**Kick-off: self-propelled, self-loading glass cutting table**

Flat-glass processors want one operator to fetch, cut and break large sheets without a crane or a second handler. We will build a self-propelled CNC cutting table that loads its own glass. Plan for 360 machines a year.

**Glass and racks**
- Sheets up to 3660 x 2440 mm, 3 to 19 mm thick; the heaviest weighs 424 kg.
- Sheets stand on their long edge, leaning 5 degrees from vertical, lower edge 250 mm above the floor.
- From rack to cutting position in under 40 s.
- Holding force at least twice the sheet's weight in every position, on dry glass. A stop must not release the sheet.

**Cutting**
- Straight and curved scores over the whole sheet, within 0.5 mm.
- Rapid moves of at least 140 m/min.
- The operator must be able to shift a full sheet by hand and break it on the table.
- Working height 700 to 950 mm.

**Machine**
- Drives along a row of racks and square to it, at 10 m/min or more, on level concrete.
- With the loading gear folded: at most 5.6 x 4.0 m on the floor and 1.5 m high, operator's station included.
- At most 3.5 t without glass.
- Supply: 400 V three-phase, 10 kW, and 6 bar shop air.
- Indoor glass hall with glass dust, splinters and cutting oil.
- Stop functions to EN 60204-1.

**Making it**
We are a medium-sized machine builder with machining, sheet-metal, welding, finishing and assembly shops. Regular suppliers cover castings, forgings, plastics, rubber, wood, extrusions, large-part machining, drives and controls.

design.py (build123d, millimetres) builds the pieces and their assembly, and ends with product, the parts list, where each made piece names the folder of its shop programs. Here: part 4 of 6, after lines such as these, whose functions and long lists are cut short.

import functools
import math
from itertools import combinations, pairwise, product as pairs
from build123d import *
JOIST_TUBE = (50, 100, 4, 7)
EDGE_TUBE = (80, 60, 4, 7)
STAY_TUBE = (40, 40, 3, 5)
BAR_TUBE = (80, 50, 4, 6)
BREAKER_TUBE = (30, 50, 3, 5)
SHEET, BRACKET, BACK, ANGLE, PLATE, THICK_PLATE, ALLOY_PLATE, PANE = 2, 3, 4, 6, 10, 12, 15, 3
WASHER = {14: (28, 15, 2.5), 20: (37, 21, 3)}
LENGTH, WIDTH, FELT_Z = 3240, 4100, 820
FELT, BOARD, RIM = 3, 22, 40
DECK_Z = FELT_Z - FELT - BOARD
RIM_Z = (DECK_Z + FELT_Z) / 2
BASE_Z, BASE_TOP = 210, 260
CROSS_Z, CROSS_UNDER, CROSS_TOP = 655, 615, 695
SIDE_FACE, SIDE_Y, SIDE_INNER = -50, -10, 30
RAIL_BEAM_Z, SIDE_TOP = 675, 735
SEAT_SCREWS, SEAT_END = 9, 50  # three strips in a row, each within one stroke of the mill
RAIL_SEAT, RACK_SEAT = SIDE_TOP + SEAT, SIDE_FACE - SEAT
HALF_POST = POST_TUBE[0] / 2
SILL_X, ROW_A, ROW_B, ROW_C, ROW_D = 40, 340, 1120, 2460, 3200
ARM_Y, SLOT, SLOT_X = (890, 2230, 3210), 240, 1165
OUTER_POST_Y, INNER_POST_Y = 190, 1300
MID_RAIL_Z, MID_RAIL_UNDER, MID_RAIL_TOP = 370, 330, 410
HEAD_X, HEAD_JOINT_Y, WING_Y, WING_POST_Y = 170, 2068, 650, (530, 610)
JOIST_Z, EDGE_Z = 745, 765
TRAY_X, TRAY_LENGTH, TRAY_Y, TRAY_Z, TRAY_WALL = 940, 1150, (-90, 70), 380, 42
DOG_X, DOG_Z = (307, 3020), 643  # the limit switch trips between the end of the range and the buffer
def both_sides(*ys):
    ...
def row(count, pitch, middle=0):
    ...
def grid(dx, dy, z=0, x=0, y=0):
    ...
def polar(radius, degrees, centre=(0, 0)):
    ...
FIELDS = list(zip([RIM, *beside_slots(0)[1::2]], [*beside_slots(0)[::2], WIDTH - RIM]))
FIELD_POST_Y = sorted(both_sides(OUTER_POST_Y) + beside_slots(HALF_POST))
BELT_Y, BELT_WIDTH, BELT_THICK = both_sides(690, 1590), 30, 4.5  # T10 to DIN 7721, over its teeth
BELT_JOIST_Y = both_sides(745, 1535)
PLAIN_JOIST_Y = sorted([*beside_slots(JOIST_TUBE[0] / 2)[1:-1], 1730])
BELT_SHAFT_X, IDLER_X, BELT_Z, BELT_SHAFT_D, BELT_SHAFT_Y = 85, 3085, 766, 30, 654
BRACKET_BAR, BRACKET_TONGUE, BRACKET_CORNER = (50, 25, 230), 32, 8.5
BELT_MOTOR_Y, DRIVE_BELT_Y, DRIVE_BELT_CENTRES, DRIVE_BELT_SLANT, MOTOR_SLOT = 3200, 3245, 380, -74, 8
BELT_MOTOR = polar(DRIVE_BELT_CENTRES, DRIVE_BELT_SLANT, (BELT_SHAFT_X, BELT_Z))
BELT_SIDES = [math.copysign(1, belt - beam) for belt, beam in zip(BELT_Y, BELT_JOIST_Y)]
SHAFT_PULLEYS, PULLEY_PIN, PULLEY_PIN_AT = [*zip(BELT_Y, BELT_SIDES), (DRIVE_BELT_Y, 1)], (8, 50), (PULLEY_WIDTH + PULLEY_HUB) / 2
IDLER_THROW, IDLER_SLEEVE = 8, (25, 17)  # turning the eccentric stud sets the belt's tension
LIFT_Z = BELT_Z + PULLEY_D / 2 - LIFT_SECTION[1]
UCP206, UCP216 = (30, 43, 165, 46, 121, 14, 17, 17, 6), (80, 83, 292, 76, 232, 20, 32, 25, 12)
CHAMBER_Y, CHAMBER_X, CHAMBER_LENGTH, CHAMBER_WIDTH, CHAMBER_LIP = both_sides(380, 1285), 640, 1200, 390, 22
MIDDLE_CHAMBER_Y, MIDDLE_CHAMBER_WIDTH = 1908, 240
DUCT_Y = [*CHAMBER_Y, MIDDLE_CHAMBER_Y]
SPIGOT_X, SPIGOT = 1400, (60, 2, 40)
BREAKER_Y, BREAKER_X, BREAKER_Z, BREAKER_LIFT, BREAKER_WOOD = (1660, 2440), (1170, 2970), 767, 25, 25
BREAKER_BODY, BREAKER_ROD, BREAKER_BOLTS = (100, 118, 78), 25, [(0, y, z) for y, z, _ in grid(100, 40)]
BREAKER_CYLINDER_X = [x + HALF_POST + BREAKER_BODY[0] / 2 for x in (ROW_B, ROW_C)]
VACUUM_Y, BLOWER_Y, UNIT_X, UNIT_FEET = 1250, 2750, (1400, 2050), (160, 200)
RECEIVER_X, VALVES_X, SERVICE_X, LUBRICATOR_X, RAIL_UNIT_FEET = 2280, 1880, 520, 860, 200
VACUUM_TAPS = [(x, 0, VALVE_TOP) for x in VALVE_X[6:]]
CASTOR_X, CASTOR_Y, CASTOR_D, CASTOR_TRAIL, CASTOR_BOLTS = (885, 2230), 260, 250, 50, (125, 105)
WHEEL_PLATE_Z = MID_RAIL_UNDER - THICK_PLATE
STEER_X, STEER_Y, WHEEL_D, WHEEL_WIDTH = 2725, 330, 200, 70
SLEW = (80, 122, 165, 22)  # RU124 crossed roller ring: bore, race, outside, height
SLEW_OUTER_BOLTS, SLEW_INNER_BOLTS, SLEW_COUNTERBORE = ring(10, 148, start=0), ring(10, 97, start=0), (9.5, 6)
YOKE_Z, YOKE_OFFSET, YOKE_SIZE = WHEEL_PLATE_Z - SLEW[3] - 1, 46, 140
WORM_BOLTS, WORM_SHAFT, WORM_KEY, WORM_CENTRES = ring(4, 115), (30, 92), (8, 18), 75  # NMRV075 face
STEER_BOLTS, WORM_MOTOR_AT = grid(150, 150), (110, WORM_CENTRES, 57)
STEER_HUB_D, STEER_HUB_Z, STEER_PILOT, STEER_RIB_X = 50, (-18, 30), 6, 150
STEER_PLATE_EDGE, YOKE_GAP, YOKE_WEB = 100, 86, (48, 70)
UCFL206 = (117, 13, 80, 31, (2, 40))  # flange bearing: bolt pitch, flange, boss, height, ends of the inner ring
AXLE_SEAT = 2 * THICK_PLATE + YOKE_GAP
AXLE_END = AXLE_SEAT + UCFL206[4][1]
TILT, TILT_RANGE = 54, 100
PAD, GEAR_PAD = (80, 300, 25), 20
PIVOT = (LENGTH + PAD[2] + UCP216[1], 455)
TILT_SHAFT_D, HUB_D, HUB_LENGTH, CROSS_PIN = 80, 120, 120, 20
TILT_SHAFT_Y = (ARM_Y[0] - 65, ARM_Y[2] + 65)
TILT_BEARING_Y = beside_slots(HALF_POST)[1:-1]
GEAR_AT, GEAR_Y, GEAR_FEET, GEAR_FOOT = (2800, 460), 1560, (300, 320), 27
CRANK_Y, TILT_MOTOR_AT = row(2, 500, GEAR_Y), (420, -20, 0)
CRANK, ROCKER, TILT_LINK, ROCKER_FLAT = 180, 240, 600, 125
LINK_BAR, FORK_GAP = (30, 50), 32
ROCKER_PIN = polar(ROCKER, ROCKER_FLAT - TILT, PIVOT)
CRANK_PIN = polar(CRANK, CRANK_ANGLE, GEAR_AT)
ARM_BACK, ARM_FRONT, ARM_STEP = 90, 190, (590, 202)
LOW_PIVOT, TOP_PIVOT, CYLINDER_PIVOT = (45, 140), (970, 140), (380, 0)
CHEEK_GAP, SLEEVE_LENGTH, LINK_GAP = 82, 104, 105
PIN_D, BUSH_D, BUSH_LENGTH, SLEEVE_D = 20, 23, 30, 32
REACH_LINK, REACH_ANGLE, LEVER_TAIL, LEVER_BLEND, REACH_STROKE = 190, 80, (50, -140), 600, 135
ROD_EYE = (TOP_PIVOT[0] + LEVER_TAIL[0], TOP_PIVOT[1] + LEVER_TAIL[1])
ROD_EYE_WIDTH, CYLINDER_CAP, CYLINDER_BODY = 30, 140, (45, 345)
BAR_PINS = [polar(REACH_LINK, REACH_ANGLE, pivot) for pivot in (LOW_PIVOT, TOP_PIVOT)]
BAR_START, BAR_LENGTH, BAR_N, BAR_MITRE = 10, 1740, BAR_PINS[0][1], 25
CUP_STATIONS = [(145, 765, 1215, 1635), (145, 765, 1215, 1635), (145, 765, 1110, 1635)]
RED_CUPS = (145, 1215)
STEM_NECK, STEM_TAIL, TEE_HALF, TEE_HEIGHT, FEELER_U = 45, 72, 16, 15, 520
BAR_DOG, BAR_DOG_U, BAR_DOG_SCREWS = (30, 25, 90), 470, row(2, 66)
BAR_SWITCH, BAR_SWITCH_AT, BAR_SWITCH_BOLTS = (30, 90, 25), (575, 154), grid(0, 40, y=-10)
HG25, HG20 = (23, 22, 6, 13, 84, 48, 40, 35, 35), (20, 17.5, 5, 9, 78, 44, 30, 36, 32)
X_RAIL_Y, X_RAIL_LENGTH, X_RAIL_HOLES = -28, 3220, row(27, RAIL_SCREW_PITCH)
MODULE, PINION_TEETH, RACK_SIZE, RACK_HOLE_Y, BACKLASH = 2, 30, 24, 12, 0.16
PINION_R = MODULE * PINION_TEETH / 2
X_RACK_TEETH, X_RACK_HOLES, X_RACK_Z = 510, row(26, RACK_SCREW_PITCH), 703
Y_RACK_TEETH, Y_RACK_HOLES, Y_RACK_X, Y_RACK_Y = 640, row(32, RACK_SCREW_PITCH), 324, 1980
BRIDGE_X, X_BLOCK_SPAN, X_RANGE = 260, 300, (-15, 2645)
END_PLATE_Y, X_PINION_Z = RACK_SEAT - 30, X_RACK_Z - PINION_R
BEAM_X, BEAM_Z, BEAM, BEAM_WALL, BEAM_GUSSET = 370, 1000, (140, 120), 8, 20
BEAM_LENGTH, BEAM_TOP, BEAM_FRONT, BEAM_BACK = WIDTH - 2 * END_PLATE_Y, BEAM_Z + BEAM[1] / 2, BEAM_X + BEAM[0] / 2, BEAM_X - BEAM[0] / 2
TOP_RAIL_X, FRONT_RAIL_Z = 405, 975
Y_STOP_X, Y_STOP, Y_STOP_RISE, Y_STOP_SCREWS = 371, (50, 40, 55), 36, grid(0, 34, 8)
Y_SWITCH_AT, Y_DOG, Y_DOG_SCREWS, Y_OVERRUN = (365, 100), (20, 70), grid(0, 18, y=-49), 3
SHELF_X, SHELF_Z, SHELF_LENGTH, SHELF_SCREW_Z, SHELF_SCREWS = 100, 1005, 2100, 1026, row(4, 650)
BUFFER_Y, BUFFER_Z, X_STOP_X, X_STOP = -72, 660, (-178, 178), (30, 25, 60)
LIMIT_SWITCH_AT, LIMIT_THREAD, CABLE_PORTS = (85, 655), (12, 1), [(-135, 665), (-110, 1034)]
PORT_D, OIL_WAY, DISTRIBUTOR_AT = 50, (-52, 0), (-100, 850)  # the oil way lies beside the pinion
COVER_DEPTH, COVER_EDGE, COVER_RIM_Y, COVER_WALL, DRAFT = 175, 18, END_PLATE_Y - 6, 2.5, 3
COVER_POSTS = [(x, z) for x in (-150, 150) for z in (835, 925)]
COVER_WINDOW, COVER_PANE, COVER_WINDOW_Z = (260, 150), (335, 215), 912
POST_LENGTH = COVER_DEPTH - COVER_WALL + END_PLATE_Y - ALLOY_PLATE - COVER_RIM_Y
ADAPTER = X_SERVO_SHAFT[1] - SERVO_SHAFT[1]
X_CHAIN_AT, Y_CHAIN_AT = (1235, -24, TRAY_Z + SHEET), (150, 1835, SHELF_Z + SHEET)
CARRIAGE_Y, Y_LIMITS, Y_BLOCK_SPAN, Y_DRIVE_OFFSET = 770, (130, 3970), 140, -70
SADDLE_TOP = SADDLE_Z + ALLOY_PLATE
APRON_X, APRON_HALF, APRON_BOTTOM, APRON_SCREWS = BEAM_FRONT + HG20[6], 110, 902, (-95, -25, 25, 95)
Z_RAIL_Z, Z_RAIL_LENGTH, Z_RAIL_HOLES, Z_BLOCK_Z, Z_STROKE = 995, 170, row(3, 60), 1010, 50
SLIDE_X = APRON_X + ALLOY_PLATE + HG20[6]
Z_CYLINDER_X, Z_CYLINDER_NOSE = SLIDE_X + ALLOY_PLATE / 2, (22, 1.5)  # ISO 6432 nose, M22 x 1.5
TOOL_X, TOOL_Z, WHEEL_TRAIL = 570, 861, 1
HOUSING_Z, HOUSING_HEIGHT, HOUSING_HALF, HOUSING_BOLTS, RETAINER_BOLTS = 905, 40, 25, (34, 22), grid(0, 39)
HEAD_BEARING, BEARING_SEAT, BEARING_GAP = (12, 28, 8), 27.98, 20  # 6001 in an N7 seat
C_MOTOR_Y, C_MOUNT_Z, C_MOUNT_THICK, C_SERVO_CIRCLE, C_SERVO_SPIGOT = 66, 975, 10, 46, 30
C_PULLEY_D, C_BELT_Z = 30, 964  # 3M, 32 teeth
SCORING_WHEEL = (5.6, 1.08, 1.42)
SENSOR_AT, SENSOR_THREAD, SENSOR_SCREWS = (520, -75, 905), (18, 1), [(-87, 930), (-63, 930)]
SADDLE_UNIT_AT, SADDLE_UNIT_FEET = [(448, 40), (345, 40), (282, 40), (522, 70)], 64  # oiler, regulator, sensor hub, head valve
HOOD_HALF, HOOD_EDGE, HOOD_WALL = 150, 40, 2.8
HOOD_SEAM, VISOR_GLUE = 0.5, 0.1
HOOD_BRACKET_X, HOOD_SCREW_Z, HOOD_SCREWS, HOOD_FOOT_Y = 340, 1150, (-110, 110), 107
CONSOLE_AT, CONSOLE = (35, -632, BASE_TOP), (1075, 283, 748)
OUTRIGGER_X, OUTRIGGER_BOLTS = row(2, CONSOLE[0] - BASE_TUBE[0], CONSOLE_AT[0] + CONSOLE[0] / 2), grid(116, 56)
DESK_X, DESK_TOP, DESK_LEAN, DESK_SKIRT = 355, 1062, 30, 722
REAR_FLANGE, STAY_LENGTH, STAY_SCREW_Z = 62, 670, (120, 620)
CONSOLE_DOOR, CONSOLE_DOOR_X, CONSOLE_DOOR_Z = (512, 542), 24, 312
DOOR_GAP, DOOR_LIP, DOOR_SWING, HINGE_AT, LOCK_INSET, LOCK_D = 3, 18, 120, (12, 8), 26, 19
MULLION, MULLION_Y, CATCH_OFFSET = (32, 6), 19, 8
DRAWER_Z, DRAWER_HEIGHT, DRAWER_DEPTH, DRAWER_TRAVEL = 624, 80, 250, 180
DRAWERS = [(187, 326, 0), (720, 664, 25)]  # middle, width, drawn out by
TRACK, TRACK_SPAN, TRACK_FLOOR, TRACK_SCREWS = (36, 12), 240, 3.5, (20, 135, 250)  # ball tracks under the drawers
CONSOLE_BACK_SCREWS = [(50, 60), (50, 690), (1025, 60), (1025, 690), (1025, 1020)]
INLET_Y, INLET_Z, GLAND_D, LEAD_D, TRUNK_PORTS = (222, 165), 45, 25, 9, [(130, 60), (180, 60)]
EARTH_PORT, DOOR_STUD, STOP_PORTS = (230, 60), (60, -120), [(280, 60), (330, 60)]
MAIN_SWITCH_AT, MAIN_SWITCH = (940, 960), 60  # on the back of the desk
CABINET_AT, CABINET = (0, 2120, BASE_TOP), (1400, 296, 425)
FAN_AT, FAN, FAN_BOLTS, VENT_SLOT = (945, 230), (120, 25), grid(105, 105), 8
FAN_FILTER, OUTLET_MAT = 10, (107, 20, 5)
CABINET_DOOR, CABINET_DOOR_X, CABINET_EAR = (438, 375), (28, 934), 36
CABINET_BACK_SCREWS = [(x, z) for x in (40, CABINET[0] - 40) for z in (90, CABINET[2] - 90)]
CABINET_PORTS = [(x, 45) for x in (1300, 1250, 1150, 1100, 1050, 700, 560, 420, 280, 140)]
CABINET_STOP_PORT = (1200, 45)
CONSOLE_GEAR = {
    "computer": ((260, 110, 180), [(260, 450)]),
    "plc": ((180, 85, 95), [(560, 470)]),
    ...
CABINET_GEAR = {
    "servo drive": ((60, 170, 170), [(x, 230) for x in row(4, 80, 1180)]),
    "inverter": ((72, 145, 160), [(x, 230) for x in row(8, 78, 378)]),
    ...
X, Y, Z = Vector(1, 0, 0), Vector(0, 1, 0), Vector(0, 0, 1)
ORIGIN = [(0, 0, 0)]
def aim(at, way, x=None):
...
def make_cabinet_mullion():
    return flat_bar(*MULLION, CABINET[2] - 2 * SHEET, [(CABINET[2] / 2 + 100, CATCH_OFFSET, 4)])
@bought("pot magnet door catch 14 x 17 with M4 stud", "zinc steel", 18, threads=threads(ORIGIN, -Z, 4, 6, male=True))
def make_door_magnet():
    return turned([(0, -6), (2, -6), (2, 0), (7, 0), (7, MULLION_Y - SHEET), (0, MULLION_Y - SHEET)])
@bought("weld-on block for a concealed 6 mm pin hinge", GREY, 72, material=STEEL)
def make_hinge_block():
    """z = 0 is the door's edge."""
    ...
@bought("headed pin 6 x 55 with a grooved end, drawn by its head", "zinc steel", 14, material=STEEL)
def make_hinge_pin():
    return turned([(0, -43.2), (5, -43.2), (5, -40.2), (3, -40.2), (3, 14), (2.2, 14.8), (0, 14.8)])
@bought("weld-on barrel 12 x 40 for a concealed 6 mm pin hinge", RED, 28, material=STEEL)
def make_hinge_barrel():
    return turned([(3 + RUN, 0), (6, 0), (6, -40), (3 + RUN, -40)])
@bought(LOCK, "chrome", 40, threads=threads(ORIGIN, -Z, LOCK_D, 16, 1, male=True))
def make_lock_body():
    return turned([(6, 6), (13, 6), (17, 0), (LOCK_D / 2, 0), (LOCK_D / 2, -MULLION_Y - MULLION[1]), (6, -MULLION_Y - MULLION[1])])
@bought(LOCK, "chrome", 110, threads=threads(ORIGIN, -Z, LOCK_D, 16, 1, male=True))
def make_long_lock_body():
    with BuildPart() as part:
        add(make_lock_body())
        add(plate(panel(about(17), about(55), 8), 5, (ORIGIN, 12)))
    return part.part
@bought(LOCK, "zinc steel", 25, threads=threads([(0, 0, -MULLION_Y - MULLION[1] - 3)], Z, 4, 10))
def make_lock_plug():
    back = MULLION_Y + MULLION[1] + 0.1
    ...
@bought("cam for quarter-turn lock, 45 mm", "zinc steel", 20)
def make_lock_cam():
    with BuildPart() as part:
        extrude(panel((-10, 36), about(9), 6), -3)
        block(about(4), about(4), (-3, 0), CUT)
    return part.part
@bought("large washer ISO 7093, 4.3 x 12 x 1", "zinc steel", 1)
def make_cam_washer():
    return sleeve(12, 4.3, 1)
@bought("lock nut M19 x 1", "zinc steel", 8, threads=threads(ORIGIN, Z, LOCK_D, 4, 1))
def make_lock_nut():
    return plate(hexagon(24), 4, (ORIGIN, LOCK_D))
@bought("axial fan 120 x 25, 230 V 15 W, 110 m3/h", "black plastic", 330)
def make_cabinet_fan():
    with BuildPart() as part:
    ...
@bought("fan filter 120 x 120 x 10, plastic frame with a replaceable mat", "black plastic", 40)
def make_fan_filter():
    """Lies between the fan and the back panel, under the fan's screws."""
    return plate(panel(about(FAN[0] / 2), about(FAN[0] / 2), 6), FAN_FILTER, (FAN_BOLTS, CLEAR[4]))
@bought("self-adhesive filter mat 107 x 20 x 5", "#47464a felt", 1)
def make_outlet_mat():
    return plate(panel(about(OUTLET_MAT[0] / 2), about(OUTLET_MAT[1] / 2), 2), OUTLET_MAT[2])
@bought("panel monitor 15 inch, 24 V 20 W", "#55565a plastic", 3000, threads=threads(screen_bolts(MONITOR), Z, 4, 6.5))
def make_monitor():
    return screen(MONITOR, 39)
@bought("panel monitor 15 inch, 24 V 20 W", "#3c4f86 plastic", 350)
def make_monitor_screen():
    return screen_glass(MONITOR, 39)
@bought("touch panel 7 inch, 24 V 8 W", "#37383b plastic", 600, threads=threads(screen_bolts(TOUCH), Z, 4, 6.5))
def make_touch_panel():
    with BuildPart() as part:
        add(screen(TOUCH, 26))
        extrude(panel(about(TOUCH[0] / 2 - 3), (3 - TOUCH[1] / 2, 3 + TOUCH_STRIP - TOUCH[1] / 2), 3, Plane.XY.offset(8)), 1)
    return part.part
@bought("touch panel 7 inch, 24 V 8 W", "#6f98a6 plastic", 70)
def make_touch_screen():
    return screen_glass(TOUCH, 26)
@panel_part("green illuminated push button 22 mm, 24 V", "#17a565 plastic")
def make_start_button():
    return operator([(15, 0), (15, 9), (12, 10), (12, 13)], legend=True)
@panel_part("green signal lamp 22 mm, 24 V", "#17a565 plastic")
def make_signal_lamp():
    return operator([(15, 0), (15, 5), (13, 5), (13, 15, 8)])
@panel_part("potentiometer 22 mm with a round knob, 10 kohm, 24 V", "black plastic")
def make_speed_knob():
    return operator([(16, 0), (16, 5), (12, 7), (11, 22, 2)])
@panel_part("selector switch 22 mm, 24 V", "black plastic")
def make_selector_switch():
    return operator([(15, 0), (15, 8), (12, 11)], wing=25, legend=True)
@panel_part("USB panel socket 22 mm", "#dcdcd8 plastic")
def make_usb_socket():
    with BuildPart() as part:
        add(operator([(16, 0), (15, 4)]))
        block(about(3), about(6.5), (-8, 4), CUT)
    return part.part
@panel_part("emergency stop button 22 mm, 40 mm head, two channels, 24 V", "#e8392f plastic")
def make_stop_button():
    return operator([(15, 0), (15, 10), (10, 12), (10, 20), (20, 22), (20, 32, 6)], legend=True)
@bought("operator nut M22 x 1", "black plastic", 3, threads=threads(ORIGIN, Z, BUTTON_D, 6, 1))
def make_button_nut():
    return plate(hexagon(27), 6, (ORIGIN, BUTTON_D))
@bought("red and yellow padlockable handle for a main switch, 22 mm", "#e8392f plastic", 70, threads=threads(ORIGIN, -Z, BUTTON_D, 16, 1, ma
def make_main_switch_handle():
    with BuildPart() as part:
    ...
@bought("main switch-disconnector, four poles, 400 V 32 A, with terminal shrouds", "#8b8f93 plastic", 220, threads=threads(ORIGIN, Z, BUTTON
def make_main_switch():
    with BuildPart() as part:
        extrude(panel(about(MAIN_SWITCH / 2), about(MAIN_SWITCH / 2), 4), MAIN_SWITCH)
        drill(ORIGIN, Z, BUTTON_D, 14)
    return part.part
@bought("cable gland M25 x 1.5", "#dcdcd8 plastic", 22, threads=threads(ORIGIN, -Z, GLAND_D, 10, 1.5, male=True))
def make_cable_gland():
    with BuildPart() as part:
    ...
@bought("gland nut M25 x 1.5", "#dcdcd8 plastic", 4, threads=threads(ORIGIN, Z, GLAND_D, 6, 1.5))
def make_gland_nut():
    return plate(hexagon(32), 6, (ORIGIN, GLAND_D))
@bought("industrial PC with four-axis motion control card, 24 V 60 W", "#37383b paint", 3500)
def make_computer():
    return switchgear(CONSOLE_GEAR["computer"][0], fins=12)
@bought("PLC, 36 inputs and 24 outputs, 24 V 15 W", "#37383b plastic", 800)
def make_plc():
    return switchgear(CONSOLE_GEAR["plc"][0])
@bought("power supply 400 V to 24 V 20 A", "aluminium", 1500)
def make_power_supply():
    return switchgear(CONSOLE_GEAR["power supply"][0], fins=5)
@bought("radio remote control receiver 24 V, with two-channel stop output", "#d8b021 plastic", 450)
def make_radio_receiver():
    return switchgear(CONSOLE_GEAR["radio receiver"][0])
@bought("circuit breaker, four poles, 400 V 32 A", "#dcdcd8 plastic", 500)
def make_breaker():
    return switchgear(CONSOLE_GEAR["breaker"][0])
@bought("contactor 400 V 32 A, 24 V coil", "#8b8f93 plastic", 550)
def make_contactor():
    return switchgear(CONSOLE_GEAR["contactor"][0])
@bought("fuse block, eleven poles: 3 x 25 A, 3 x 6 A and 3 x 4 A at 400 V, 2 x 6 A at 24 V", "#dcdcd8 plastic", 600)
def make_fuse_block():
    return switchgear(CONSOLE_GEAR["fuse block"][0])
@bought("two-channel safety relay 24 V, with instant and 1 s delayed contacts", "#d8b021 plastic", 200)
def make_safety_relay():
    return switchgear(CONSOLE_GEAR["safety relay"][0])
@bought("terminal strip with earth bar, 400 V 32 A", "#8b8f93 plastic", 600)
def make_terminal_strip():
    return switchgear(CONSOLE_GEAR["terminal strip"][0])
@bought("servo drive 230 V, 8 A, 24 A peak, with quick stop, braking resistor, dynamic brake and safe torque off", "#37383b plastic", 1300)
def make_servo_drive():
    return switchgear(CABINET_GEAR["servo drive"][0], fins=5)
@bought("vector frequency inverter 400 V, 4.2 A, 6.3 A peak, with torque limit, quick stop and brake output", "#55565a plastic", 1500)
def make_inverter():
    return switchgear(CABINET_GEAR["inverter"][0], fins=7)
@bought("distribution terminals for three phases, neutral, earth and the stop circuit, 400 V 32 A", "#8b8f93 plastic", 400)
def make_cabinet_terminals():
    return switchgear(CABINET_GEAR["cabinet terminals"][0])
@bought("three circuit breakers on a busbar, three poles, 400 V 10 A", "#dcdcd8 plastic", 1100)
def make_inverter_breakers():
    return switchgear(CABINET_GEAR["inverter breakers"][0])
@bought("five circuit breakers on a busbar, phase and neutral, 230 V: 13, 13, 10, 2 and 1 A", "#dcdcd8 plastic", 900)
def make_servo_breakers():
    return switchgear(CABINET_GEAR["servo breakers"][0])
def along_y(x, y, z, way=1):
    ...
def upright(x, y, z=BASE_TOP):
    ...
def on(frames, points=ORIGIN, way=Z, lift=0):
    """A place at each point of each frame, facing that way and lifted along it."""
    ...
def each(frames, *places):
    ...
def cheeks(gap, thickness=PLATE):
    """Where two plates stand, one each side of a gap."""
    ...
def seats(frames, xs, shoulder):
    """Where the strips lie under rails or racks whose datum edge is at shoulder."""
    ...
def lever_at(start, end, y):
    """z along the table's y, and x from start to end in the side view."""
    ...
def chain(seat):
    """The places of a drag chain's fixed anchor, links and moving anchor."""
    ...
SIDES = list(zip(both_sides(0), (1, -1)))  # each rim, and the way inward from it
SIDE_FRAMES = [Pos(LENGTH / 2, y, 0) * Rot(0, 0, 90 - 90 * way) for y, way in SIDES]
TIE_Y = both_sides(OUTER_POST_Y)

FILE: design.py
OUTRIGGERS = [aim((x, SIDE_FACE - THICK_PLATE, BASE_Z), -Y, X) for x in OUTRIGGER_X]
STAY_X, STAY_Y = row(2, CONSOLE[0] - STAY_TUBE[0], CONSOLE_AT[0] + CONSOLE[0] / 2), CONSOLE_AT[1] + CONSOLE[1] + BACK + STAY_TUBE[0] / 2
POSTS = [(x, y) for x in (ROW_A, ROW_B) for y in both_sides(OUTER_POST_Y, INNER_POST_Y)] + [(ROW_C, y) for y in FIELD_POST_Y] + [(SILL_X, y) for y in both_sides(SIDE_Y)]
RAIL_UNITS = [Pos(x, OUTER_POST_Y, MID_RAIL_TOP) for x in (RECEIVER_X, VALVES_X, SERVICE_X, LUBRICATOR_X)]
FLOOR_UNITS = [Pos(x, y, BASE_TOP) for x, y in ((UNIT_X[1], BLOWER_Y), (UNIT_X[0], VACUUM_Y), (UNIT_X[1], VACUUM_Y))]
VACUUM_SWITCHES = on(RAIL_UNITS[1:2], VACUUM_TAPS)
BREAKERS = [Pos(x, y, CROSS_Z) for y in BREAKER_Y for x in BREAKER_CYLINDER_X]
BREAKER_UNDER = BREAKER_Z - BREAKER_TUBE[1] / 2 - CROSS_Z

CASTORS = [Pos(x, y + way * CASTOR_Y, WHEEL_PLATE_Z) * Rot(0, 0, 90 - 90 * way) for y, way in SIDES for x in CASTOR_X]
FORKS = [Pos(frame.position) for frame in CASTORS]
CASTOR_WHEELS = on(FORKS, [(0, CASTOR_TRAIL, CASTOR_D / 2 - WHEEL_PLATE_Z)], X)
STEERS = [Pos(STEER_X, y + way * STEER_Y, 0) * Rot(0, 0, 90 - 90 * way) for y, way in SIDES]
STEER_MOTORS = each(STEERS, Pos(0, 0, MID_RAIL_UNDER) * Rot(0, 0, 90))
TRAVEL_MOTORS = each(STEERS, aim((YOKE_OFFSET + THICK_PLATE, 0, WHEEL_D / 2), X, Y))
DRIVE_WHEELS = each(TRAVEL_MOTORS, Pos(0, 0, -YOKE_OFFSET - THICK_PLATE))
AXLE_BEARINGS, AXLE_ENDS = (on(TRAVEL_MOTORS, ORIGIN, -Z, lift) for lift in (AXLE_SEAT, AXLE_END))

BELT_BEARINGS = [aim((BELT_SHAFT_X, y, BELT_Z), Y * -side, Z) for y, side in zip(BELT_JOIST_Y, BELT_SIDES)]
BELT_DRIVE = aim((BELT_MOTOR[0], BELT_MOTOR_Y, BELT_MOTOR[1]), -Y, X)
PULLEYS = [aim((BELT_SHAFT_X, y, BELT_Z), Y * side, X * -side) for y, side in SHAFT_PULLEYS]
MOTOR_PULLEY = [aim((BELT_MOTOR[0], DRIVE_BELT_Y, BELT_MOTOR[1]), Y, X)]
IDLERS = [aim((IDLER_X, y, BELT_Z), Y * side, -Z) for y, side in zip(BELT_Y, BELT_SIDES)]
IDLER_SEATS = on(IDLERS, [(IDLER_THROW, 0)], -Z, IDLER_OFFSET)
BELT_LIFTERS = [Pos(0, y, LIFT_Z) for y in BELT_Y]

ARMS = [lever_at(PIVOT, polar(1, 180 - TILT, PIVOT), y) for y in ARM_Y]
TILT_BEARINGS = [aim((PIVOT[0], y, PIVOT[1]), Y, X) for y in TILT_BEARING_Y]
BELT_BEARING_BOLTS, TILT_BEARING_BOLTS = (on(at, grid(0, size[4]), X, size[6] - size[1]) for at, size in ((BELT_BEARINGS, UCP206), (TILT_BEARINGS, UCP216)))
ROCKERS = [lever_at(PIVOT, ROCKER_PIN, y) for y in CRANK_Y]
CRANKS = [lever_at(GEAR_AT, CRANK_PIN, y) for y in CRANK_Y]
TILT_LINKS = [lever_at(CRANK_PIN, ROCKER_PIN, y) for y in CRANK_Y]
LINK_EYES = on(TILT_LINKS, [(0, 0), (TILT_LINK, 0)])
GEAR = aim((GEAR_AT[0], GEAR_Y, GEAR_AT[1]), Y, -X)
BARS = each(ARMS, aim((0, BAR_N, 0), Y, X))
BAR_TIP = aim((BAR_START + BAR_LENGTH - BAR_TUBE[1] / 2 * math.tan(math.radians(BAR_MITRE)), 0, 0), X.rotate(Axis.Y, BAR_MITRE), Y)
STEMS = [bar * Pos(u, 0, BAR_TUBE[1] / 2) for bar, stations in zip(BARS, CUP_STATIONS) for u in stations]
CUPS = [(f"cup bar {k}", u in RED_CUPS, bar * Pos(u, 0, BAR_TUBE[1] / 2 + STEM_NECK)) for k, (bar, stations) in enumerate(zip(BARS, CUP_STATIONS), 1) for u in stations]
TEES, END_TEES = on(STEMS, ORIGIN, -Z, STEM_TAIL), [(4 * k + end, way) for k in range(3) for end, way in ((0, -X), (3, X))]
FRAME_ENDS = [(LENGTH + THICK_PLATE, X), (-THICK_PLATE, -X)]  # the outer face of the buffer plates, and the way out from it
FEELERS = each(BARS, Pos(FEELER_U, 0, BAR_TUBE[1] / 2)) + [aim((x, y, BUFFER_Z), way, Z.cross(way)) for x, way in FRAME_ENDS for y in both_sides(SIDE_Y)]
BAR_DOGS = on(BARS, [(BAR_DOG_U, 0)], Y, (BAR_TUBE[0] + BAR_DOG[1]) / 2)
BAR_SWITCHES = each(ARMS, aim((*BAR_SWITCH_AT, -CHEEK_GAP / 2 - PLATE), -Z, -X))
SLEEVES = on(ARMS, [LOW_PIVOT, TOP_PIVOT]) + on(ARMS, BAR_PINS)
LINK_PINS = on(ARMS, [LOW_PIVOT, BAR_PINS[0]]) + on(ARMS, [TOP_PIVOT, BAR_PINS[1], ROD_EYE])
CYLINDERS = on(ARMS, [CYLINDER_PIVOT])
PIN_ENDS = [(LINK_PINS, LINK_GAP), (CYLINDERS, CHEEK_GAP), (LINK_EYES, FORK_GAP)]

X_RAILS = each(SIDE_FRAMES, Pos(0, X_RAIL_Y, RAIL_SEAT))
X_RACKS = each(SIDE_FRAMES, aim((0, RACK_SEAT, X_RACK_Z), -Y, X))
RAIL_SEATS = seats(X_RAILS, X_RAIL_HOLES[SEAT_SCREWS // 2 :: SEAT_SCREWS], HG25[0] / 2)
RACK_SEATS, MIDDLE_RACK_SEATS = (seats(X_RACKS, xs, RACK_SIZE - MODULE) for xs in (about(X_RACK_HOLES[SEAT_SCREWS // 2]), [0]))
BRIDGE_ENDS = [Pos(BRIDGE_X, y, 0) * Rot(0, 0, 90 - 90 * way) for y, way in SIDES]
X_BLOCKS = on(BRIDGE_ENDS, grid(X_BLOCK_SPAN, 0, RAIL_SEAT, y=X_RAIL_Y))
END_FACES = each(BRIDGE_ENDS, aim((0, END_PLATE_Y - ALLOY_PLATE, 0), -Y, X))
END_PLATES = [aim((BRIDGE_X, y, X_PINION_Z), -Y, X) for y in (END_PLATE_Y, WIDTH - END_PLATE_Y + ALLOY_PLATE)]

COVERS = each(BRIDGE_ENDS, aim((0, COVER_RIM_Y, COVER_WINDOW_Z), -Y, X))
BEAM_ENDS = [aim((BEAM_X, y + way * (END_PLATE_Y - ALLOY_PLATE), BEAM_Z), -Y * way, X * way) for y, way in SIDES]
Y_RAILS = [aim((TOP_RAIL_X, WIDTH / 2, BEAM_TOP), Z, Y), aim((BEAM_FRONT, WIDTH / 2, FRONT_RAIL_Z), X, Y)]
Y_BLOCKS = on(Y_RAILS, grid(Y_BLOCK_SPAN, 0, x=CARRIAGE_Y - WIDTH / 2))
Y_RACK = aim((Y_RACK_X, Y_RACK_Y, BEAM_TOP), Z, -Y)
SHELVES = [along_y(BEAM_BACK, y, SHELF_Z) for y in row(2, SHELF_LENGTH + 1, WIDTH / 2)]
REDUCERS = on(END_FACES, [(0, X_PINION_Z)]) + [aim((Y_PINION_X, CARRIAGE_Y + Y_DRIVE_OFFSET, SADDLE_TOP), Z, -Y)]
PINIONS = [at * Rot(0, 0, math.degrees((line.inverse() * at).position.X / PINION_R) % (360 / PINION_TEETH)) for at, line in zip(REDUCERS, [*X_RACKS, Y_RACK])]
SERVOS = each(REDUCERS, INPUT_FACE)
X_SERVOS = on(SERVOS[:2], lift=ADAPTER)
CHAINS = {"X": chain(Pos(*X_CHAIN_AT)), "Y": chain(along_y(*Y_CHAIN_AT))}
ANCHORS = [at for links in CHAINS.values() for at in (links[0], links[-1] * Rot(180, 0, 0))]
Y_STOPS = [aim((Y_STOP_X, y + way * (END_PLATE_Y + Y_STOP[1] / 2), BEAM_TOP), Y * way, Z) for y, way in SIDES]
Y_DOGS = [Pos(Y_SWITCH_AT[0], y, BEAM_TOP) * Rot(0, 0, 90 - 90 * way) for y, way in Y_DOG_EDGES]
GROMMETS = on(END_FACES[:1], CABLE_PORTS) + on(END_FACES[1:], [(-CABLE_PORTS[1][0], CABLE_PORTS[1][1])])
DISTRIBUTOR = on(END_FACES[:1], [DISTRIBUTOR_AT])
BUFFERS = [aim((x, y, BUFFER_Z), -way, Z) for y in both_sides(BUFFER_Y) for x, way in FRAME_ENDS]

SADDLE = [Pos(0, CARRIAGE_Y, SADDLE_TOP)]
SADDLE_UNITS, Y_SWITCH = on(SADDLE, SADDLE_UNIT_AT), on(SADDLE, [Y_SWITCH_AT])
HEAD = [Pos(TOOL_X, CARRIAGE_Y, 0)]
APRON_FACE = [aim((APRON_X + ALLOY_PLATE, CARRIAGE_Y, 0), X, Y)]
SLIDE_BACK = [aim((SLIDE_X, CARRIAGE_Y, 0), X, Y)]
Z_RAIL, Z_BLOCK = (each(APRON_FACE, Pos(0, z) * Rot(0, 0, 90)) for z in (Z_RAIL_Z, Z_BLOCK_Z))
HEAD_BEARINGS = on(HEAD, [(0, 0, HOUSING_Z), (0, 0, HOUSING_Z + HEAD_BEARING[2] + BEARING_GAP)])
C_MOTOR = on(HEAD, [(0, C_MOTOR_Y, C_MOUNT_Z + C_MOUNT_THICK)])
C_SERVO_AT, Z_CYLINDER_AT = each(C_MOTOR, Rot(0, 0, 135)), on(SADDLE, [(Z_CYLINDER_X, 0)])
EDGE_SENSOR, LIMIT_SWITCH = Pos(0, CARRIAGE_Y, BRACKET) * Pos(*SENSOR_AT), END_FACES[0] * Pos(*LIMIT_SWITCH_AT)
C_PULLEYS = on(HEAD, [(0, 0, C_BELT_Z), (0, C_MOTOR_Y, C_BELT_Z)])
SCORING_AXLE = on(HEAD, [(-WHEEL_TRAIL, 0, TOOL_Z + SCORING_WHEEL[0] / 2)], Y)
COVER_SEATS = on(END_FACES, COVER_POSTS, lift=POST_LENGTH + COVER_WALL + PANE)
NEAR_HOOD, FAR_HOOD = (on(HEAD, [(0, 0, SADDLE_TOP)], -Y, side * HOOD_SEAM / 2) for side in (1, -1))
GAUGE = each(NEAR_HOOD, gauge_seat().location)
HOOD_BRACKETS = [SADDLE[0] * Pos(x, y) * Rot(0, 0, 180 * (y < 0)) for x, y in HOOD_FEET]
HOOD_SEATS = on(HOOD_BRACKETS, [(0, HOOD_HALF - HOOD_FOOT_Y, HOOD_SCREW_Z - SADDLE_TOP)], Y)

DESK_UNIT, SWITCH_BOX = Pos(*CONSOLE_AT), along_y(*CABINET_AT, -1)
DESK_FACE = [DESK_UNIT * DESK.location]
BACKS = [unit * aim((0, size[1] + BACK, 0), -Y, X) for unit, size in ((DESK_UNIT, CONSOLE), (SWITCH_BOX, CABINET))]
DRAWER_AT = [DESK_UNIT * Pos(middle, -out, DRAWER_Z) for middle, _, out in DRAWERS]
PULLS = on(DRAWER_AT, [(0, 0, DRAWER_HEIGHT / 2 + 4)], -Y)
TRACKS = on([DESK_UNIT * Pos(middle, 0, DRAWER_Z) for middle, _, _ in DRAWERS], grid(TRACK_SPAN, 0, -TRACK[1]))
RUNNERS = on(DRAWER_AT, grid(TRACK_SPAN, 0, -TRACK[1]))
MAIN_SWITCH_SEAT = on(BACKS[:1], [MAIN_SWITCH_AT], lift=BACK)
# Door leaves: enclosure, size, left edge, height of the middle, and whether it hinges on the right and has the lock
LEAVES = [(DESK_UNIT, CONSOLE_DOOR, CONSOLE_DOOR_X + k * (CONSOLE_DOOR[0] + DOOR_GAP), CONSOLE_DOOR_Z, k) for k in (0, 1)]
LEAVES += [(SWITCH_BOX, CABINET_DOOR, CABINET_DOOR_X[0] + k * (CABINET_DOOR[0] + DOOR_GAP), CABINET[2] / 2, k) for k in (0, 1)]
LEAVES += [(SWITCH_BOX, CABINET_DOOR, CABINET_DOOR_X[1], CABINET[2] / 2, 1)]
DOORS = [unit * Pos(x + right * size[0], 0, z) * Rot(0, 180 * right, 0) for unit, size, x, z, right in LEAVES]
HINGES = [at * aim((*HINGE_AT, way * leaf[1][1] / 2), Z * way, X) for at, leaf in zip(DOORS, LEAVES) for way in (1, -1)]
LOCKS = [unit * aim((x + LOCK_INSET, 0, z), -Y, -X) for unit, _, x, z, right in LEAVES if right]
MULLIONS = [unit * aim((x - DOOR_GAP / 2 - CATCH_OFFSET, MULLION_Y + MULLION[1] / 2, SHEET), -Y, Z) for unit, _, x, _, right in LEAVES if right]
CATCHES = [at * Pos(z + 100, CATCH_OFFSET, MULLION[1] / 2) for at, z in zip(MULLIONS, (CONSOLE_DOOR_Z, CABINET[2] / 2))]
CAM_DEPTH = MULLION_Y + MULLION[1] + 0.1
GLANDS = on([DESK_UNIT], [(0, y, INLET_Z) for y in INLET_Y], -X) + on(BACKS[:1], TRUNK_PORTS, -Z) + on(BACKS[1:], CABINET_PORTS, -Z) + on(BACKS[:1], [EARTH_PORT], -Z)
GLANDS += on(BACKS[:1], STOP_PORTS, -Z) + on(BACKS[1:], [CABINET_STOP_PORT], -Z)
FAN_SEAT = on(BACKS[1:], [FAN_AT], lift=BACK + FAN_FILTER)
# Weld nuts and earth studs, by the copy that carries them
CONSOLE_NUTS = [(x, z) for x in row(2, CONSOLE[0] - STAY_TUBE[0], CONSOLE[0] / 2) for z in STAY_SCREW_Z] + CONSOLE_BACK_SCREWS
WELD_NUTS = [("Console left side-1" if x < DESK_X else "Console right side-1", "frame", BACKS[0] * Pos(x, z, BACK + SHEET)) for x, z in CONSOLE_NUTS]
WELD_NUTS += [(f"Cabinet side-{k // 2 + 1}", "frame", at) for k, at in enumerate(on(BACKS[1:], CABINET_BACK_SCREWS, lift=BACK + SHEET))]
WELD_NUTS += [("Chain lug-1", "bridge", at) for at in on(END_FACES[:1], CHAIN_LUG_SCREWS, -Z, ALLOY_PLATE + BRACKET)]
DOOR_STUDS = [at * aim((DOOR_STUD[0], SHEET, DOOR_STUD[1] * (-1 if leaf[4] else 1)), Y) for at, leaf in zip(DOORS, LEAVES)]
EARTH_STUDS = [*DOOR_STUDS, DESK_UNIT * Pos(700, 100, SHEET), SWITCH_BOX * Pos(900, 70, SHEET), aim((330, SIDE_FACE, BASE_Z), -Y)]
EARTHED = ["Console door-1", "Console lock door-1", "Cabinet door-1", "Cabinet lock door-1", "Cabinet lock door-2", "Console front-1", "Cabinet shell-1", "Base side-1"]
OPERATORS = on(DESK_FACE, BUTTONS)
GEAR_ON = {name: on([back], places, lift=BACK) for back, gear in zip(BACKS, (CONSOLE_GEAR, CABINET_GEAR)) for name, (_, places) in gear.items()}

# ================================================================ assembly
COPIES = {}


def numbered(name, count, start=1):
    return [f"{name} {k}" for k in range(start, start + count)]


def spread(items, times):
    return [item for item in items for _ in range(times)]


def copies(name, shape, places, bodies):
    """Sets the copies of a piece; several bodies share them in turn."""
    bodies = [bodies] if isinstance(bodies, str) else bodies
    for k, (place, body) in enumerate(zip(places, spread(bodies, len(places) // len(bodies)), strict=True), 1):
        COPIES[f"{name}-{k}"] = {"place": place, "body": body, "shape": shape}
    return [place * shape for place in places]


def put(make, places, bodies="frame"):
    return copies(title(make), make(), places, bodies)

def standard(name, code, shape, places, bodies, finish="blackened steel"):
    PIECES[name] = {"bought": code, "finish": finish}
    return copies(name, shape, places, bodies)


def screws(name, size, length, places, bodies="frame"):
    return standard(name, f"ISO4762 M{size}x{length}", make_cap_screw(size, length), places, bodies)


def set_screws(name, size, length, tips, bodies):
    return standard(name, f"ISO4026 M{size}x{length}", make_set_screw(size, length), on(tips, lift=length), bodies)


def washers(name, size, places):
    return standard(name, f"ISO7089 M{size}", sleeve(*WASHER[size]), places, "frame", "zinc steel")


def dowels(name, size, places, bodies):
    return standard(name, f"ISO2338 {size[0]}x{size[1]}", turned(rod_profile(*size, size[0] / 15)), places, bodies, "steel")


def insert_tips(frames, size):
    return each(frames, *[aim(tip, way, Z) for tip, way in insert_screws(size)])


YOKES, WHEELS, CUP_BARS = numbered("yoke", 2), numbered("drive wheel", 2), numbered("cup bar", 3)
LEVERS, LINKS, BARRELS, RODS = (numbered(name, 3) for name in ("lever", "link", "cylinder", "piston"))
LIFTERS, GEARS, ROTORS = numbered("breaking bar", 2), numbered("pinion", 3), numbered("rotor", 3)
LEAF_BODIES, LOCK_LEAVES, KEYS, TRAYS = numbered("door", 5), ["door 2", "door 4", "door 5"], numbered("lock", 3), numbered("drawer", 2)
DRIVE_HOMES, FORK_BODIES = ["bridge", "bridge", "carriage"], numbered("castor fork", 4)
SLEEVE_BODIES = ["arms"] * 3 + CUP_BARS
LINK_PIN_BODIES, EYE_BODIES = spread(LINKS, 2) + spread(LEVERS, 3), ["cranks", "arms"] * 2
FEELER_BODIES, PLUNGERS, BELT_RAILS = CUP_BARS + ["frame"] * 4, numbered("feeler", 7), numbered("belt lift", 4)
CHAIN_BODIES = {axis: [fixed, *numbered(f"{axis} chain", len(CHAINS[axis]) - 2), moving] for axis, fixed, moving in (("X", "frame", "bridge"), ("Y", "bridge", "carriage"))}
ANCHOR_BODIES = [links[end] for links in CHAIN_BODIES.values() for end in (0, -1)]

if __name__ == "__main__":
    assembly = Compound(children=[
        *put(make_base_side, [aim((0, y + way * SIDE_Y, BASE_Z), Z * way, X) for y, way in SIDES]),  # Base side
        *put(make_base_cross, [along_y(x, SIDE_INNER, BASE_Z) for x in (SILL_X, ROW_A, ROW_B, ROW_C, ROW_D)]),  # Base cross
        *put(make_stringer, [Pos(STRINGER_X, y, BASE_Z) for middle in (VACUUM_Y, BLOWER_Y) for y in row(2, UNIT_FEET[1], middle)]),  # Stringer
        *put(make_gear_bearer, [Pos(ROW_C + HALF_POST, y, BASE_Z) for y in row(2, GEAR_FEET[1], GEAR_Y)]),  # Gear bearer
        *put(make_gear_pad, [Pos(GEAR_AT[0] - GEAR_FEET[0] / 2 - 40, y, BASE_TOP + GEAR_PAD / 2) for y in row(2, GEAR_FEET[1], GEAR_Y)]),  # Gear pad
        *put(make_outrigger, [along_y(x, SIDE_FACE - THICK_PLATE - PLATE, BASE_Z, -1) for x in OUTRIGGER_X]),  # Outrigger
        *put(make_outrigger_pad, on(OUTRIGGERS, lift=-THICK_PLATE)),  # Outrigger pad
        *put(make_outrigger_flange, OUTRIGGERS),  # Outrigger flange
        *screws("Outrigger screw", 10, 20, on(OUTRIGGERS, OUTRIGGER_BOLTS, lift=PLATE)),  # Outrigger screw
        *put(make_tube_cap, [aim((x, CONSOLE_AT[1] + BRACKET, BASE_Z), -Y, X) for x in OUTRIGGER_X]),  # Tube cap
        *put(make_console_stay, [upright(x, STAY_Y) * Rot(180, 0, 0) for x in STAY_X]),  # Console stay
        *put(make_post, [upright(x, y) for x, y in POSTS]),  # Post
        *put(make_end_post, [upright(ROW_D, y) for y in FIELD_POST_Y]),  # End post
        *put(make_wing_post, [upright(SILL_X, y) for y in both_sides(*WING_POST_Y)]),  # Wing post
        *put(make_wing_beam, [along_y(SILL_X, y + way * EDGE_TUBE[0], JOIST_Z, way) for y, way in SIDES]),  # Wing beam
        *put(make_rear_tie, [Pos(ROW_A + HALF_POST, y, MID_RAIL_Z) for y in TIE_Y]),  # Rear tie
        *put(make_middle_tie, [Pos(ROW_B + HALF_POST, y, MID_RAIL_Z) for y in TIE_Y]),  # Middle tie
        *put(make_front_tie, [Pos(ROW_C + HALF_POST, y, MID_RAIL_Z) for y in TIE_Y]),  # Front tie
        *put(make_cabinet_cross_beam, [along_y(ROW_A, WIDTH - SIDE_INNER, CROSS_Z, -1)]),  # Cabinet cross beam
        *put(make_main_cross_beam, [along_y(ROW_B, SIDE_INNER, CROSS_Z)]),  # Main cross beam
        *put(make_outer_cross_beam, [along_y(ROW_C, y + way * SIDE_INNER, CROSS_Z, way) for y, way in SIDES]),  # Outer cross beam
        *put(make_wide_cross_beam, [along_y(ROW_C, FIELDS[1][0], CROSS_Z)]),  # Wide cross beam
        *put(make_narrow_cross_beam, [along_y(ROW_C, FIELDS[2][0], CROSS_Z)]),  # Narrow cross beam
        *put(make_side_beam, each(SIDE_FRAMES, Pos(-LENGTH / 2, SIDE_Y, RAIL_BEAM_Z))),  # Side beam
        *put(make_rail_seat, RAIL_SEATS),  # Rail seat
        *put(make_rack_seat, RACK_SEATS),  # Rack seat
        *put(make_middle_rack_seat, MIDDLE_RACK_SEATS),  # Middle rack seat
        *put(make_buffer_plate, [aim((x - way * THICK_PLATE / 2, y + way * SIDE_Y, RAIL_BEAM_Z), X * way, Y * way) for y, way in SIDES for x in row(2, LENGTH + THICK_PLATE, LENGTH / 2)]),  # Buffer plate
        *put(make_switch_dog, [aim((x, SIDE_FACE, DOG_Z), -Y, X) for x in DOG_X]),  # Switch dog
        *put(make_edge_beam, each(SIDE_FRAMES, Pos(-LENGTH / 2, HALF_POST, EDGE_Z))),  # Edge beam
        *put(make_outer_end_beam, [along_y(ROW_D, y + way * EDGE_TUBE[0], EDGE_Z, way) for y, way in SIDES]),  # Outer end beam
        *put(make_wide_end_beam, [along_y(ROW_D, FIELDS[1][0], EDGE_Z)]),  # Wide end beam
        *put(make_narrow_end_beam, [along_y(ROW_D, FIELDS[2][0], EDGE_Z)]),  # Narrow end beam
        *put(make_joist, [Pos(HEAD_X, y, JOIST_Z) for y in PLAIN_JOIST_Y]),  # Joist
        *put(make_idler_joist, [Pos(HEAD_X, y, JOIST_Z) for y in BELT_JOIST_Y]),  # Idler joist
        *put(make_bearing_bracket, [Pos(0, y, CROSS_TOP + JOIST_TUBE[2] + BRACKET_BAR[1] / 2) for y in BELT_JOIST_Y]),  # Bearing bracket
        *put(make_bearing_pad, [aim((LENGTH + PAD[2] / 2, y, PIVOT[1] - PAD[1] / 2), X, Z) for y in TILT_BEARING_Y]),  # Bearing pad
        *put(make_tray_stub, [upright(x, SIDE_Y) for x in (ROW_B, ROW_C)]),  # Tray stub
        *put(make_chain_tray, each([Pos(TRAY_X + TRAY_LENGTH, 0, TRAY_Z)], Pos(0, sum(TRAY_Y)) * Rot(0, 0, 180), Location())),  # Chain tray
        *put(make_tray_bracket, [along_y(ROW_D, TRAY_Y[1], TRAY_Z + TRAY_WALL - STAY_TUBE[1] / 2)]),  # Tray bracket
        *put(make_idler_sleeve, IDLER_SEATS),  # Idler sleeve
        *put(make_castor_plate, CASTORS),  # Castor plate
        *put(make_steering_plate, on(STEERS, lift=WHEEL_PLATE_Z)),  # Steering plate
        *put(make_steering_rib, each(STEERS, *[aim((x - THICK_PLATE / 2, OUTER_POST_Y + HALF_POST - STEER_Y, MID_RAIL_UNDER), X, Y) for x in about(STEER_RIB_X)])),  # Steering rib
        *put(make_conveyor_motor_plate, on([BELT_DRIVE], lift=-THICK_PLATE)),  # Conveyor motor plate
        *put(make_air_chamber, [Pos(CHAMBER_X, y, CROSS_TOP) for y in CHAMBER_Y]),  # Air chamber
        *put(make_chamber_extension, [Pos(CHAMBER_X + CHAMBER_LENGTH, y, CROSS_TOP) for y in CHAMBER_Y]),  # Chamber extension
        *put(make_chamber_end, [aim((x, y, CROSS_TOP), X, Y) for y in CHAMBER_Y for x in (CHAMBER_X - SHEET, CHAMBER_X + 2 * CHAMBER_LENGTH)]),  # Chamber end
        *put(make_middle_chamber, [Pos(CHAMBER_X, MIDDLE_CHAMBER_Y, CROSS_TOP)]),  # Middle chamber
        *put(make_middle_extension, [Pos(CHAMBER_X + CHAMBER_LENGTH, MIDDLE_CHAMBER_Y, CROSS_TOP)]),  # Middle extension
        *put(make_middle_chamber_end, [aim((x, MIDDLE_CHAMBER_Y, CROSS_TOP), X, Y) for x in (CHAMBER_X - SHEET, CHAMBER_X + 2 * CHAMBER_LENGTH)]),  # Middle chamber end
        *put(make_duct_spigot, [aim((SPIGOT_X, y, CROSS_TOP), -Z) for y in DUCT_Y]),  # Duct spigot

        *put(make_near_head_board, [Pos(RIM, RIM, DECK_Z)]),  # Near head board
        *put(make_far_head_board, [Pos(RIM, HEAD_JOINT_Y, DECK_Z)]),  # Far head board
        *put(make_near_deck_board, [Pos(SLOT_X, FIELDS[0][0], DECK_Z)]),  # Near deck board
        *put(make_wide_deck_board, [Pos(SLOT_X, FIELDS[1][0], DECK_Z)]),  # Wide deck board
        *put(make_narrow_deck_board, [Pos(SLOT_X, FIELDS[2][0], DECK_Z)]),  # Narrow deck board
        *put(make_far_deck_board, [Pos(SLOT_X, FIELDS[3][0], DECK_Z)]),  # Far deck board
        *standard("Deck screw", "ISO10642 M6x30", make_countersunk_screw(6, 30), [Pos(x, y, DECK_Z + BOARD - 0.08) for x, y in DECK_SCREWS], "frame"),  # Deck screw
        *put(make_wing_felt, [Pos(RIM, RIM, FELT_Z - FELT), aim((RIM, WIDTH - RIM, FELT_Z), -Z, X)]),  # Wing felt
        *put(make_head_felt, [Pos(HEAD_X, BELT_Y[0] + BELT_LANE, FELT_Z - FELT), aim((HEAD_X, BELT_Y[3] - BELT_LANE, FELT_Z), -Z, X)]),  # Head felt
        *put(make_centre_felt, [Pos(HEAD_X, BELT_Y[1] + BELT_LANE, FELT_Z - FELT)]),  # Centre felt
        *put(make_outer_felt, [Pos(SLOT_X, RIM, FELT_Z - FELT), aim((SLOT_X, WIDTH - RIM, FELT_Z), -Z, X)]),  # Outer felt
        *put(make_wide_felt, [Pos(SLOT_X, FIELDS[1][0], FELT_Z - FELT)]),  # Wide felt
        *put(make_narrow_felt, [Pos(SLOT_X, FIELDS[2][0], FELT_Z - FELT)]),  # Narrow felt
        *put(make_side_rim, [Pos(0, y, RIM_Z) for y in both_sides(RIM / 2)]),  # Side rim
        *put(make_wing_rim, [along_y(RIM / 2, y + way * RIM, RIM_Z, way) for y, way in SIDES]),  # Wing rim
        *put(make_outer_rim, [along_y(LENGTH - RIM / 2, y + way * RIM, RIM_Z, way) for y, way in SIDES]),  # Outer rim
        *put(make_wide_rim, [along_y(LENGTH - RIM / 2, FIELDS[1][0], RIM_Z)]),  # Wide rim
        *put(make_narrow_rim, [along_y(LENGTH - RIM / 2, FIELDS[2][0], RIM_Z)]),  # Narrow rim

        *put(make_breaking_bar, [Pos(BREAKER_X[0], y, BREAKER_Z) for y in BREAKER_Y], LIFTERS),  # Breaking bar
        *put(make_breaking_strip, [Pos(BREAKER_X[0], y, FELT_Z - FELT - BREAKER_WOOD / 2) for y in BREAKER_Y], LIFTERS),  # Breaking strip
        *put(make_breaking_felt, [Pos(BREAKER_X[0], y, FELT_Z - FELT) for y in BREAKER_Y], LIFTERS),  # Breaking felt
        *put(make_breaking_cylinder, BREAKERS),  # Breaking cylinder
        *put(make_breaking_piston_rod, on(BREAKERS, lift=BREAKER_UNDER), LIFTERS),  # Breaking piston rod
        *screws("Breaking cylinder screw", 8, 110, on(BREAKERS, BREAKER_BOLTS, X, BREAKER_BODY[0] / 2)),  # Breaking cylinder screw
        *screws("Breaking bar screw", 10, 20, on(BREAKERS, lift=BREAKER_UNDER + BREAKER_TUBE[2]), LIFTERS),  # Breaking bar screw
        *put(make_blower, FLOOR_UNITS[:1]),  # Blower
        *put(make_vacuum_pump, FLOOR_UNITS[1:2]),  # Vacuum pump
        *put(make_vacuum_tank, FLOOR_UNITS[2:]),  # Vacuum tank
        *put(make_air_receiver, RAIL_UNITS[:1]),  # Air receiver
        *put(make_valve_terminal, RAIL_UNITS[1:2]),  # Valve terminal
        *put(make_vacuum_switch, VACUUM_SWITCHES),  # Vacuum switch
        *put(make_air_filter, RAIL_UNITS[2:3]),  # Air filter
        *put(make_lubrication_pump, RAIL_UNITS[3:]),  # Lubrication pump
        *screws("Unit screw", 6, 16, on(FLOOR_UNITS, grid(*UNIT_FEET, 8)) + on(RAIL_UNITS, grid(RAIL_UNIT_FEET, 0, 8))),  # Unit screw

        *put(make_conveyor_shaft, [aim((BELT_SHAFT_X, BELT_SHAFT_Y, BELT_Z), Y, X)], "belt shaft"),  # Conveyor shaft
        *put(make_conveyor_bearing, BELT_BEARINGS),  # Conveyor bearing
        *put(make_conveyor_bearing_ring, BELT_BEARINGS, "belt shaft"),  # Conveyor bearing ring
        *washers("Conveyor bearing washer", 14, BELT_BEARING_BOLTS),  # Conveyor bearing washer
        *screws("Conveyor bearing screw", 14, 40, on(BELT_BEARING_BOLTS, lift=WASHER[14][2])),  # Conveyor bearing screw
        *set_screws("Conveyor ring set screw", UCP206[8], 10, insert_tips(BELT_BEARINGS, UCP206), "belt shaft"),  # Conveyor ring set screw
        *put(make_conveyor_pulley, PULLEYS, "belt shaft"),  # Conveyor pulley
        *put(make_pulley_pin, on(PULLEYS, [(0, -PULLEY_PIN[1] / 2, PULLEY_PIN_AT)], Y), "belt shaft"),  # Pulley pin
        *put(make_motor_pulley, MOTOR_PULLEY, "belt motor"),  # Motor pulley
        *set_screws("Pulley set screw", 8, 12, on(MOTOR_PULLEY, [(0, 0, PULLEY_PIN_AT)], Y, BELT_SHAFT_D / 2), "belt motor"),  # Pulley set screw
        *put(make_idler_pulley, IDLERS, numbered("idler", 4)),  # Idler pulley
        *put(make_idler_stud, IDLERS),  # Idler stud
        *standard("Idler nut", "ISO7040 M16", make_insert_nut(), on(IDLER_SEATS, lift=JOIST_TUBE[0]), "frame"),  # Idler nut
        *put(make_belt_lifter, BELT_LIFTERS),  # Belt lifter
        *put(make_lifter_rail, BELT_LIFTERS, BELT_RAILS),  # Lifter rail
        *put(make_transfer_belt, [aim((BELT_SHAFT_X, y, BELT_Z), Y, X) for y in BELT_Y]),  # Transfer belt
        *put(make_conveyor_drive_belt, [lever_at(BELT_MOTOR, (BELT_SHAFT_X, BELT_Z), DRIVE_BELT_Y)]),  # Conveyor drive belt
        *put(make_conveyor_motor, [BELT_DRIVE]),  # Conveyor motor
        *put(make_conveyor_motor_shaft, [BELT_DRIVE], "belt motor"),  # Conveyor motor shaft
        *screws("Gear motor screw", 8, 25, on([BELT_DRIVE, *TRAVEL_MOTORS], WORM_BOLTS, -Z, THICK_PLATE), ["frame", *YOKES]),  # Gear motor screw

        *put(make_castor_top, CASTORS),  # Castor top
        *put(make_castor_fork, FORKS[::2], FORK_BODIES[::2]),  # Castor fork
        *put(make_sprung_castor_fork, FORKS[1::2], FORK_BODIES[1::2]),  # Sprung castor fork
        *put(make_castor_wheel, CASTOR_WHEELS, numbered("castor wheel", 4)),  # Castor wheel
        *screws("Castor screw", 10, 20, on(CASTORS, grid(*CASTOR_BOLTS), -Z, 10)),  # Castor screw
        *put(make_steering_motor, STEER_MOTORS),  # Steering motor
        *put(make_steering_motor_shaft, STEER_MOTORS, YOKES),  # Steering motor shaft
        *screws("Steering motor screw", 8, 20, on(STEER_MOTORS, STEER_BOLTS, lift=10)),  # Steering motor screw
        *put(make_slewing_outer_ring, on(STEERS, lift=WHEEL_PLATE_Z - SLEW[3])),  # Slewing outer ring
        *put(make_slewing_inner_ring, on(STEERS, lift=YOKE_Z), YOKES),  # Slewing inner ring
        *screws("Slewing ring screw", 5, 25, on(STEERS, lifted(SLEW_OUTER_BOLTS, WHEEL_PLATE_Z - SLEW[3] + SLEW_COUNTERBORE[1]), -Z)),  # Slewing ring screw
        *put(make_yoke_top, on(STEERS, lift=YOKE_Z - THICK_PLATE), YOKES),  # Yoke top
        *put(make_yoke_leg, on(TRAVEL_MOTORS, lift=-THICK_PLATE), YOKES),  # Yoke leg
        *put(make_yoke_bearing_leg, on(TRAVEL_MOTORS, lift=-AXLE_SEAT), YOKES),  # Yoke bearing leg
        *put(make_yoke_web, on(each(STEERS, aim((YOKE_OFFSET - YOKE_GAP, 0, YOKE_Z - THICK_PLATE), Y, X)), cheeks(2 * YOKE_WEB[0], THICK_PLATE)), YOKES),  # Yoke web
        *put(make_steering_hub, on(STEER_MOTORS, lift=YOKE_Z - MID_RAIL_UNDER), YOKES),  # Steering hub
        *screws("Yoke screw", 5, 25, on(STEERS, lifted(SLEW_INNER_BOLTS, YOKE_Z + SLEW[3] - SLEW_COUNTERBORE[1])), YOKES),  # Yoke screw
        *put(make_travel_motor, TRAVEL_MOTORS, YOKES),  # Travel motor
        *put(make_travel_motor_shaft, TRAVEL_MOTORS, WHEELS),  # Travel motor shaft
        *put(make_drive_wheel, DRIVE_WHEELS, WHEELS),  # Drive wheel
        *put(make_axle_spacer, on(DRIVE_WHEELS, ORIGIN, -Z, WHEEL_WIDTH / 2), WHEELS),  # Axle spacer
        *put(make_axle_bearing, AXLE_BEARINGS, YOKES),  # Axle bearing
        *put(make_axle_bearing_ring, on(AXLE_BEARINGS, lift=UCFL206[4][0]), WHEELS),  # Axle bearing ring
        *screws("Axle bearing screw", 14, 25, on(AXLE_BEARINGS, grid(UCFL206[0], 0, UCFL206[1])), YOKES),  # Axle bearing screw
        *put(make_wheel_washer, AXLE_ENDS, WHEELS),  # Wheel washer
        *screws("Wheel screw", 10, 20, on(AXLE_ENDS, lift=4), WHEELS),  # Wheel screw

        *put(make_tilt_motor, [GEAR]),  # Tilt motor
        *put(make_tilt_motor_shaft, [lever_at(GEAR_AT, CRANK_PIN, GEAR_Y)], "cranks"),  # Tilt motor shaft
        *screws("Tilt motor screw", 16, 45, [Pos(p) for p in grid(*GEAR_FEET, BASE_TOP + GEAR_PAD + GEAR_FOOT, GEAR_AT[0], GEAR_Y)]),  # Tilt motor screw
        *put(make_tilt_shaft, on(ARMS[:1], lift=TILT_SHAFT_Y[0] - ARM_Y[0]), "arms"),  # Tilt shaft
        *put(make_tilt_bearing, TILT_BEARINGS),  # Tilt bearing
        *put(make_tilt_bearing_ring, TILT_BEARINGS, "arms"),  # Tilt bearing ring
        *washers("Tilt bearing washer", 20, TILT_BEARING_BOLTS),  # Tilt bearing washer
        *screws("Tilt bearing screw", 20, 55, on(TILT_BEARING_BOLTS, lift=WASHER[20][2])),  # Tilt bearing screw
        *set_screws("Tilt ring set screw", UCP216[8], 12, insert_tips(TILT_BEARINGS, UCP216), "arms"),  # Tilt ring set screw
        *put(make_hub, ARMS + ROCKERS + CRANKS, ["arms"] * 5 + ["cranks"] * 2),  # Hub
        *put(make_hub_pin, on(ARMS + ROCKERS + CRANKS, ORIGIN, -Y, -HUB_D / 2), ["arms"] * 5 + ["cranks"] * 2),  # Hub pin
        *put(make_crank_plate, on(CRANKS, cheeks(FORK_GAP)), "cranks"),  # Crank plate
        *put(make_rocker_plate, on(ROCKERS, cheeks(FORK_GAP)), "arms"),  # Rocker plate
        *put(make_tilt_link, on(TILT_LINKS, [(-30, 0)]), numbered("tilt link", 2)),  # Tilt link
        *put(make_crank_pin, on(LINK_EYES, lift=FORK_GAP / 2 + PLATE), EYE_BODIES),  # Crank pin

        *put(make_arm_cheek, on(ARMS, cheeks(CHEEK_GAP)), "arms"),  # Arm cheek
        *put(make_arm_web, on(ARMS, ORIGIN, Y, ARM_BACK), "arms"),  # Arm web
        *put(make_pivot_sleeve, on(SLEEVES, lift=-SLEEVE_LENGTH / 2), SLEEVE_BODIES),  # Pivot sleeve
        *put(make_pivot_bush, on(SLEEVES, cheeks(SLEEVE_LENGTH - 2 * BUSH_LENGTH, BUSH_LENGTH)) + on(LINK_EYES, lift=-BUSH_LENGTH / 2), spread(SLEEVE_BODIES, 2) + numbered("tilt link", 2)),  # Pivot bush
        *put(make_reach_lever, on(on(ARMS, [TOP_PIVOT]), cheeks(LINK_GAP)), LEVERS),  # Reach lever
        *put(make_reach_link, on(each(ARMS, Pos(*LOW_PIVOT) * Rot(0, 0, REACH_ANGLE)), cheeks(LINK_GAP)), LINKS),  # Reach link
        *put(make_link_pin, on(LINK_PINS, lift=LINK_GAP / 2 + PLATE), LINK_PIN_BODIES),  # Link pin
        *put(make_cylinder_pin, on(CYLINDERS, lift=CHEEK_GAP / 2 + PLATE), "arms"),  # Cylinder pin
        *standard("Pin washer", "ISO7089 M16", sleeve(30, 17, 3), [p for pins, gap in PIN_ENDS for p in on(pins, ORIGIN, -Z, gap / 2 + PLATE)], LINK_PIN_BODIES + ["arms"] * 3 + EYE_BODIES, "zinc steel"),  # Pin washer
        *standard("Pin nut", "ISO7040 M16", make_insert_nut(), [p for pins, gap in PIN_ENDS for p in on(pins, ORIGIN, -Z, gap / 2 + PLATE + 3)], LINK_PIN_BODIES + ["arms"] * 3 + EYE_BODIES, "zinc steel"),  # Pin nut
        *put(make_eye_spacer, on(on(ARMS, [ROD_EYE]), cheeks(ROD_EYE_WIDTH + 1, (LINK_GAP - ROD_EYE_WIDTH - 1) / 2)), LEVERS),  # Eye spacer
        *put(make_reach_cylinder, CYLINDERS, BARRELS),  # Reach cylinder
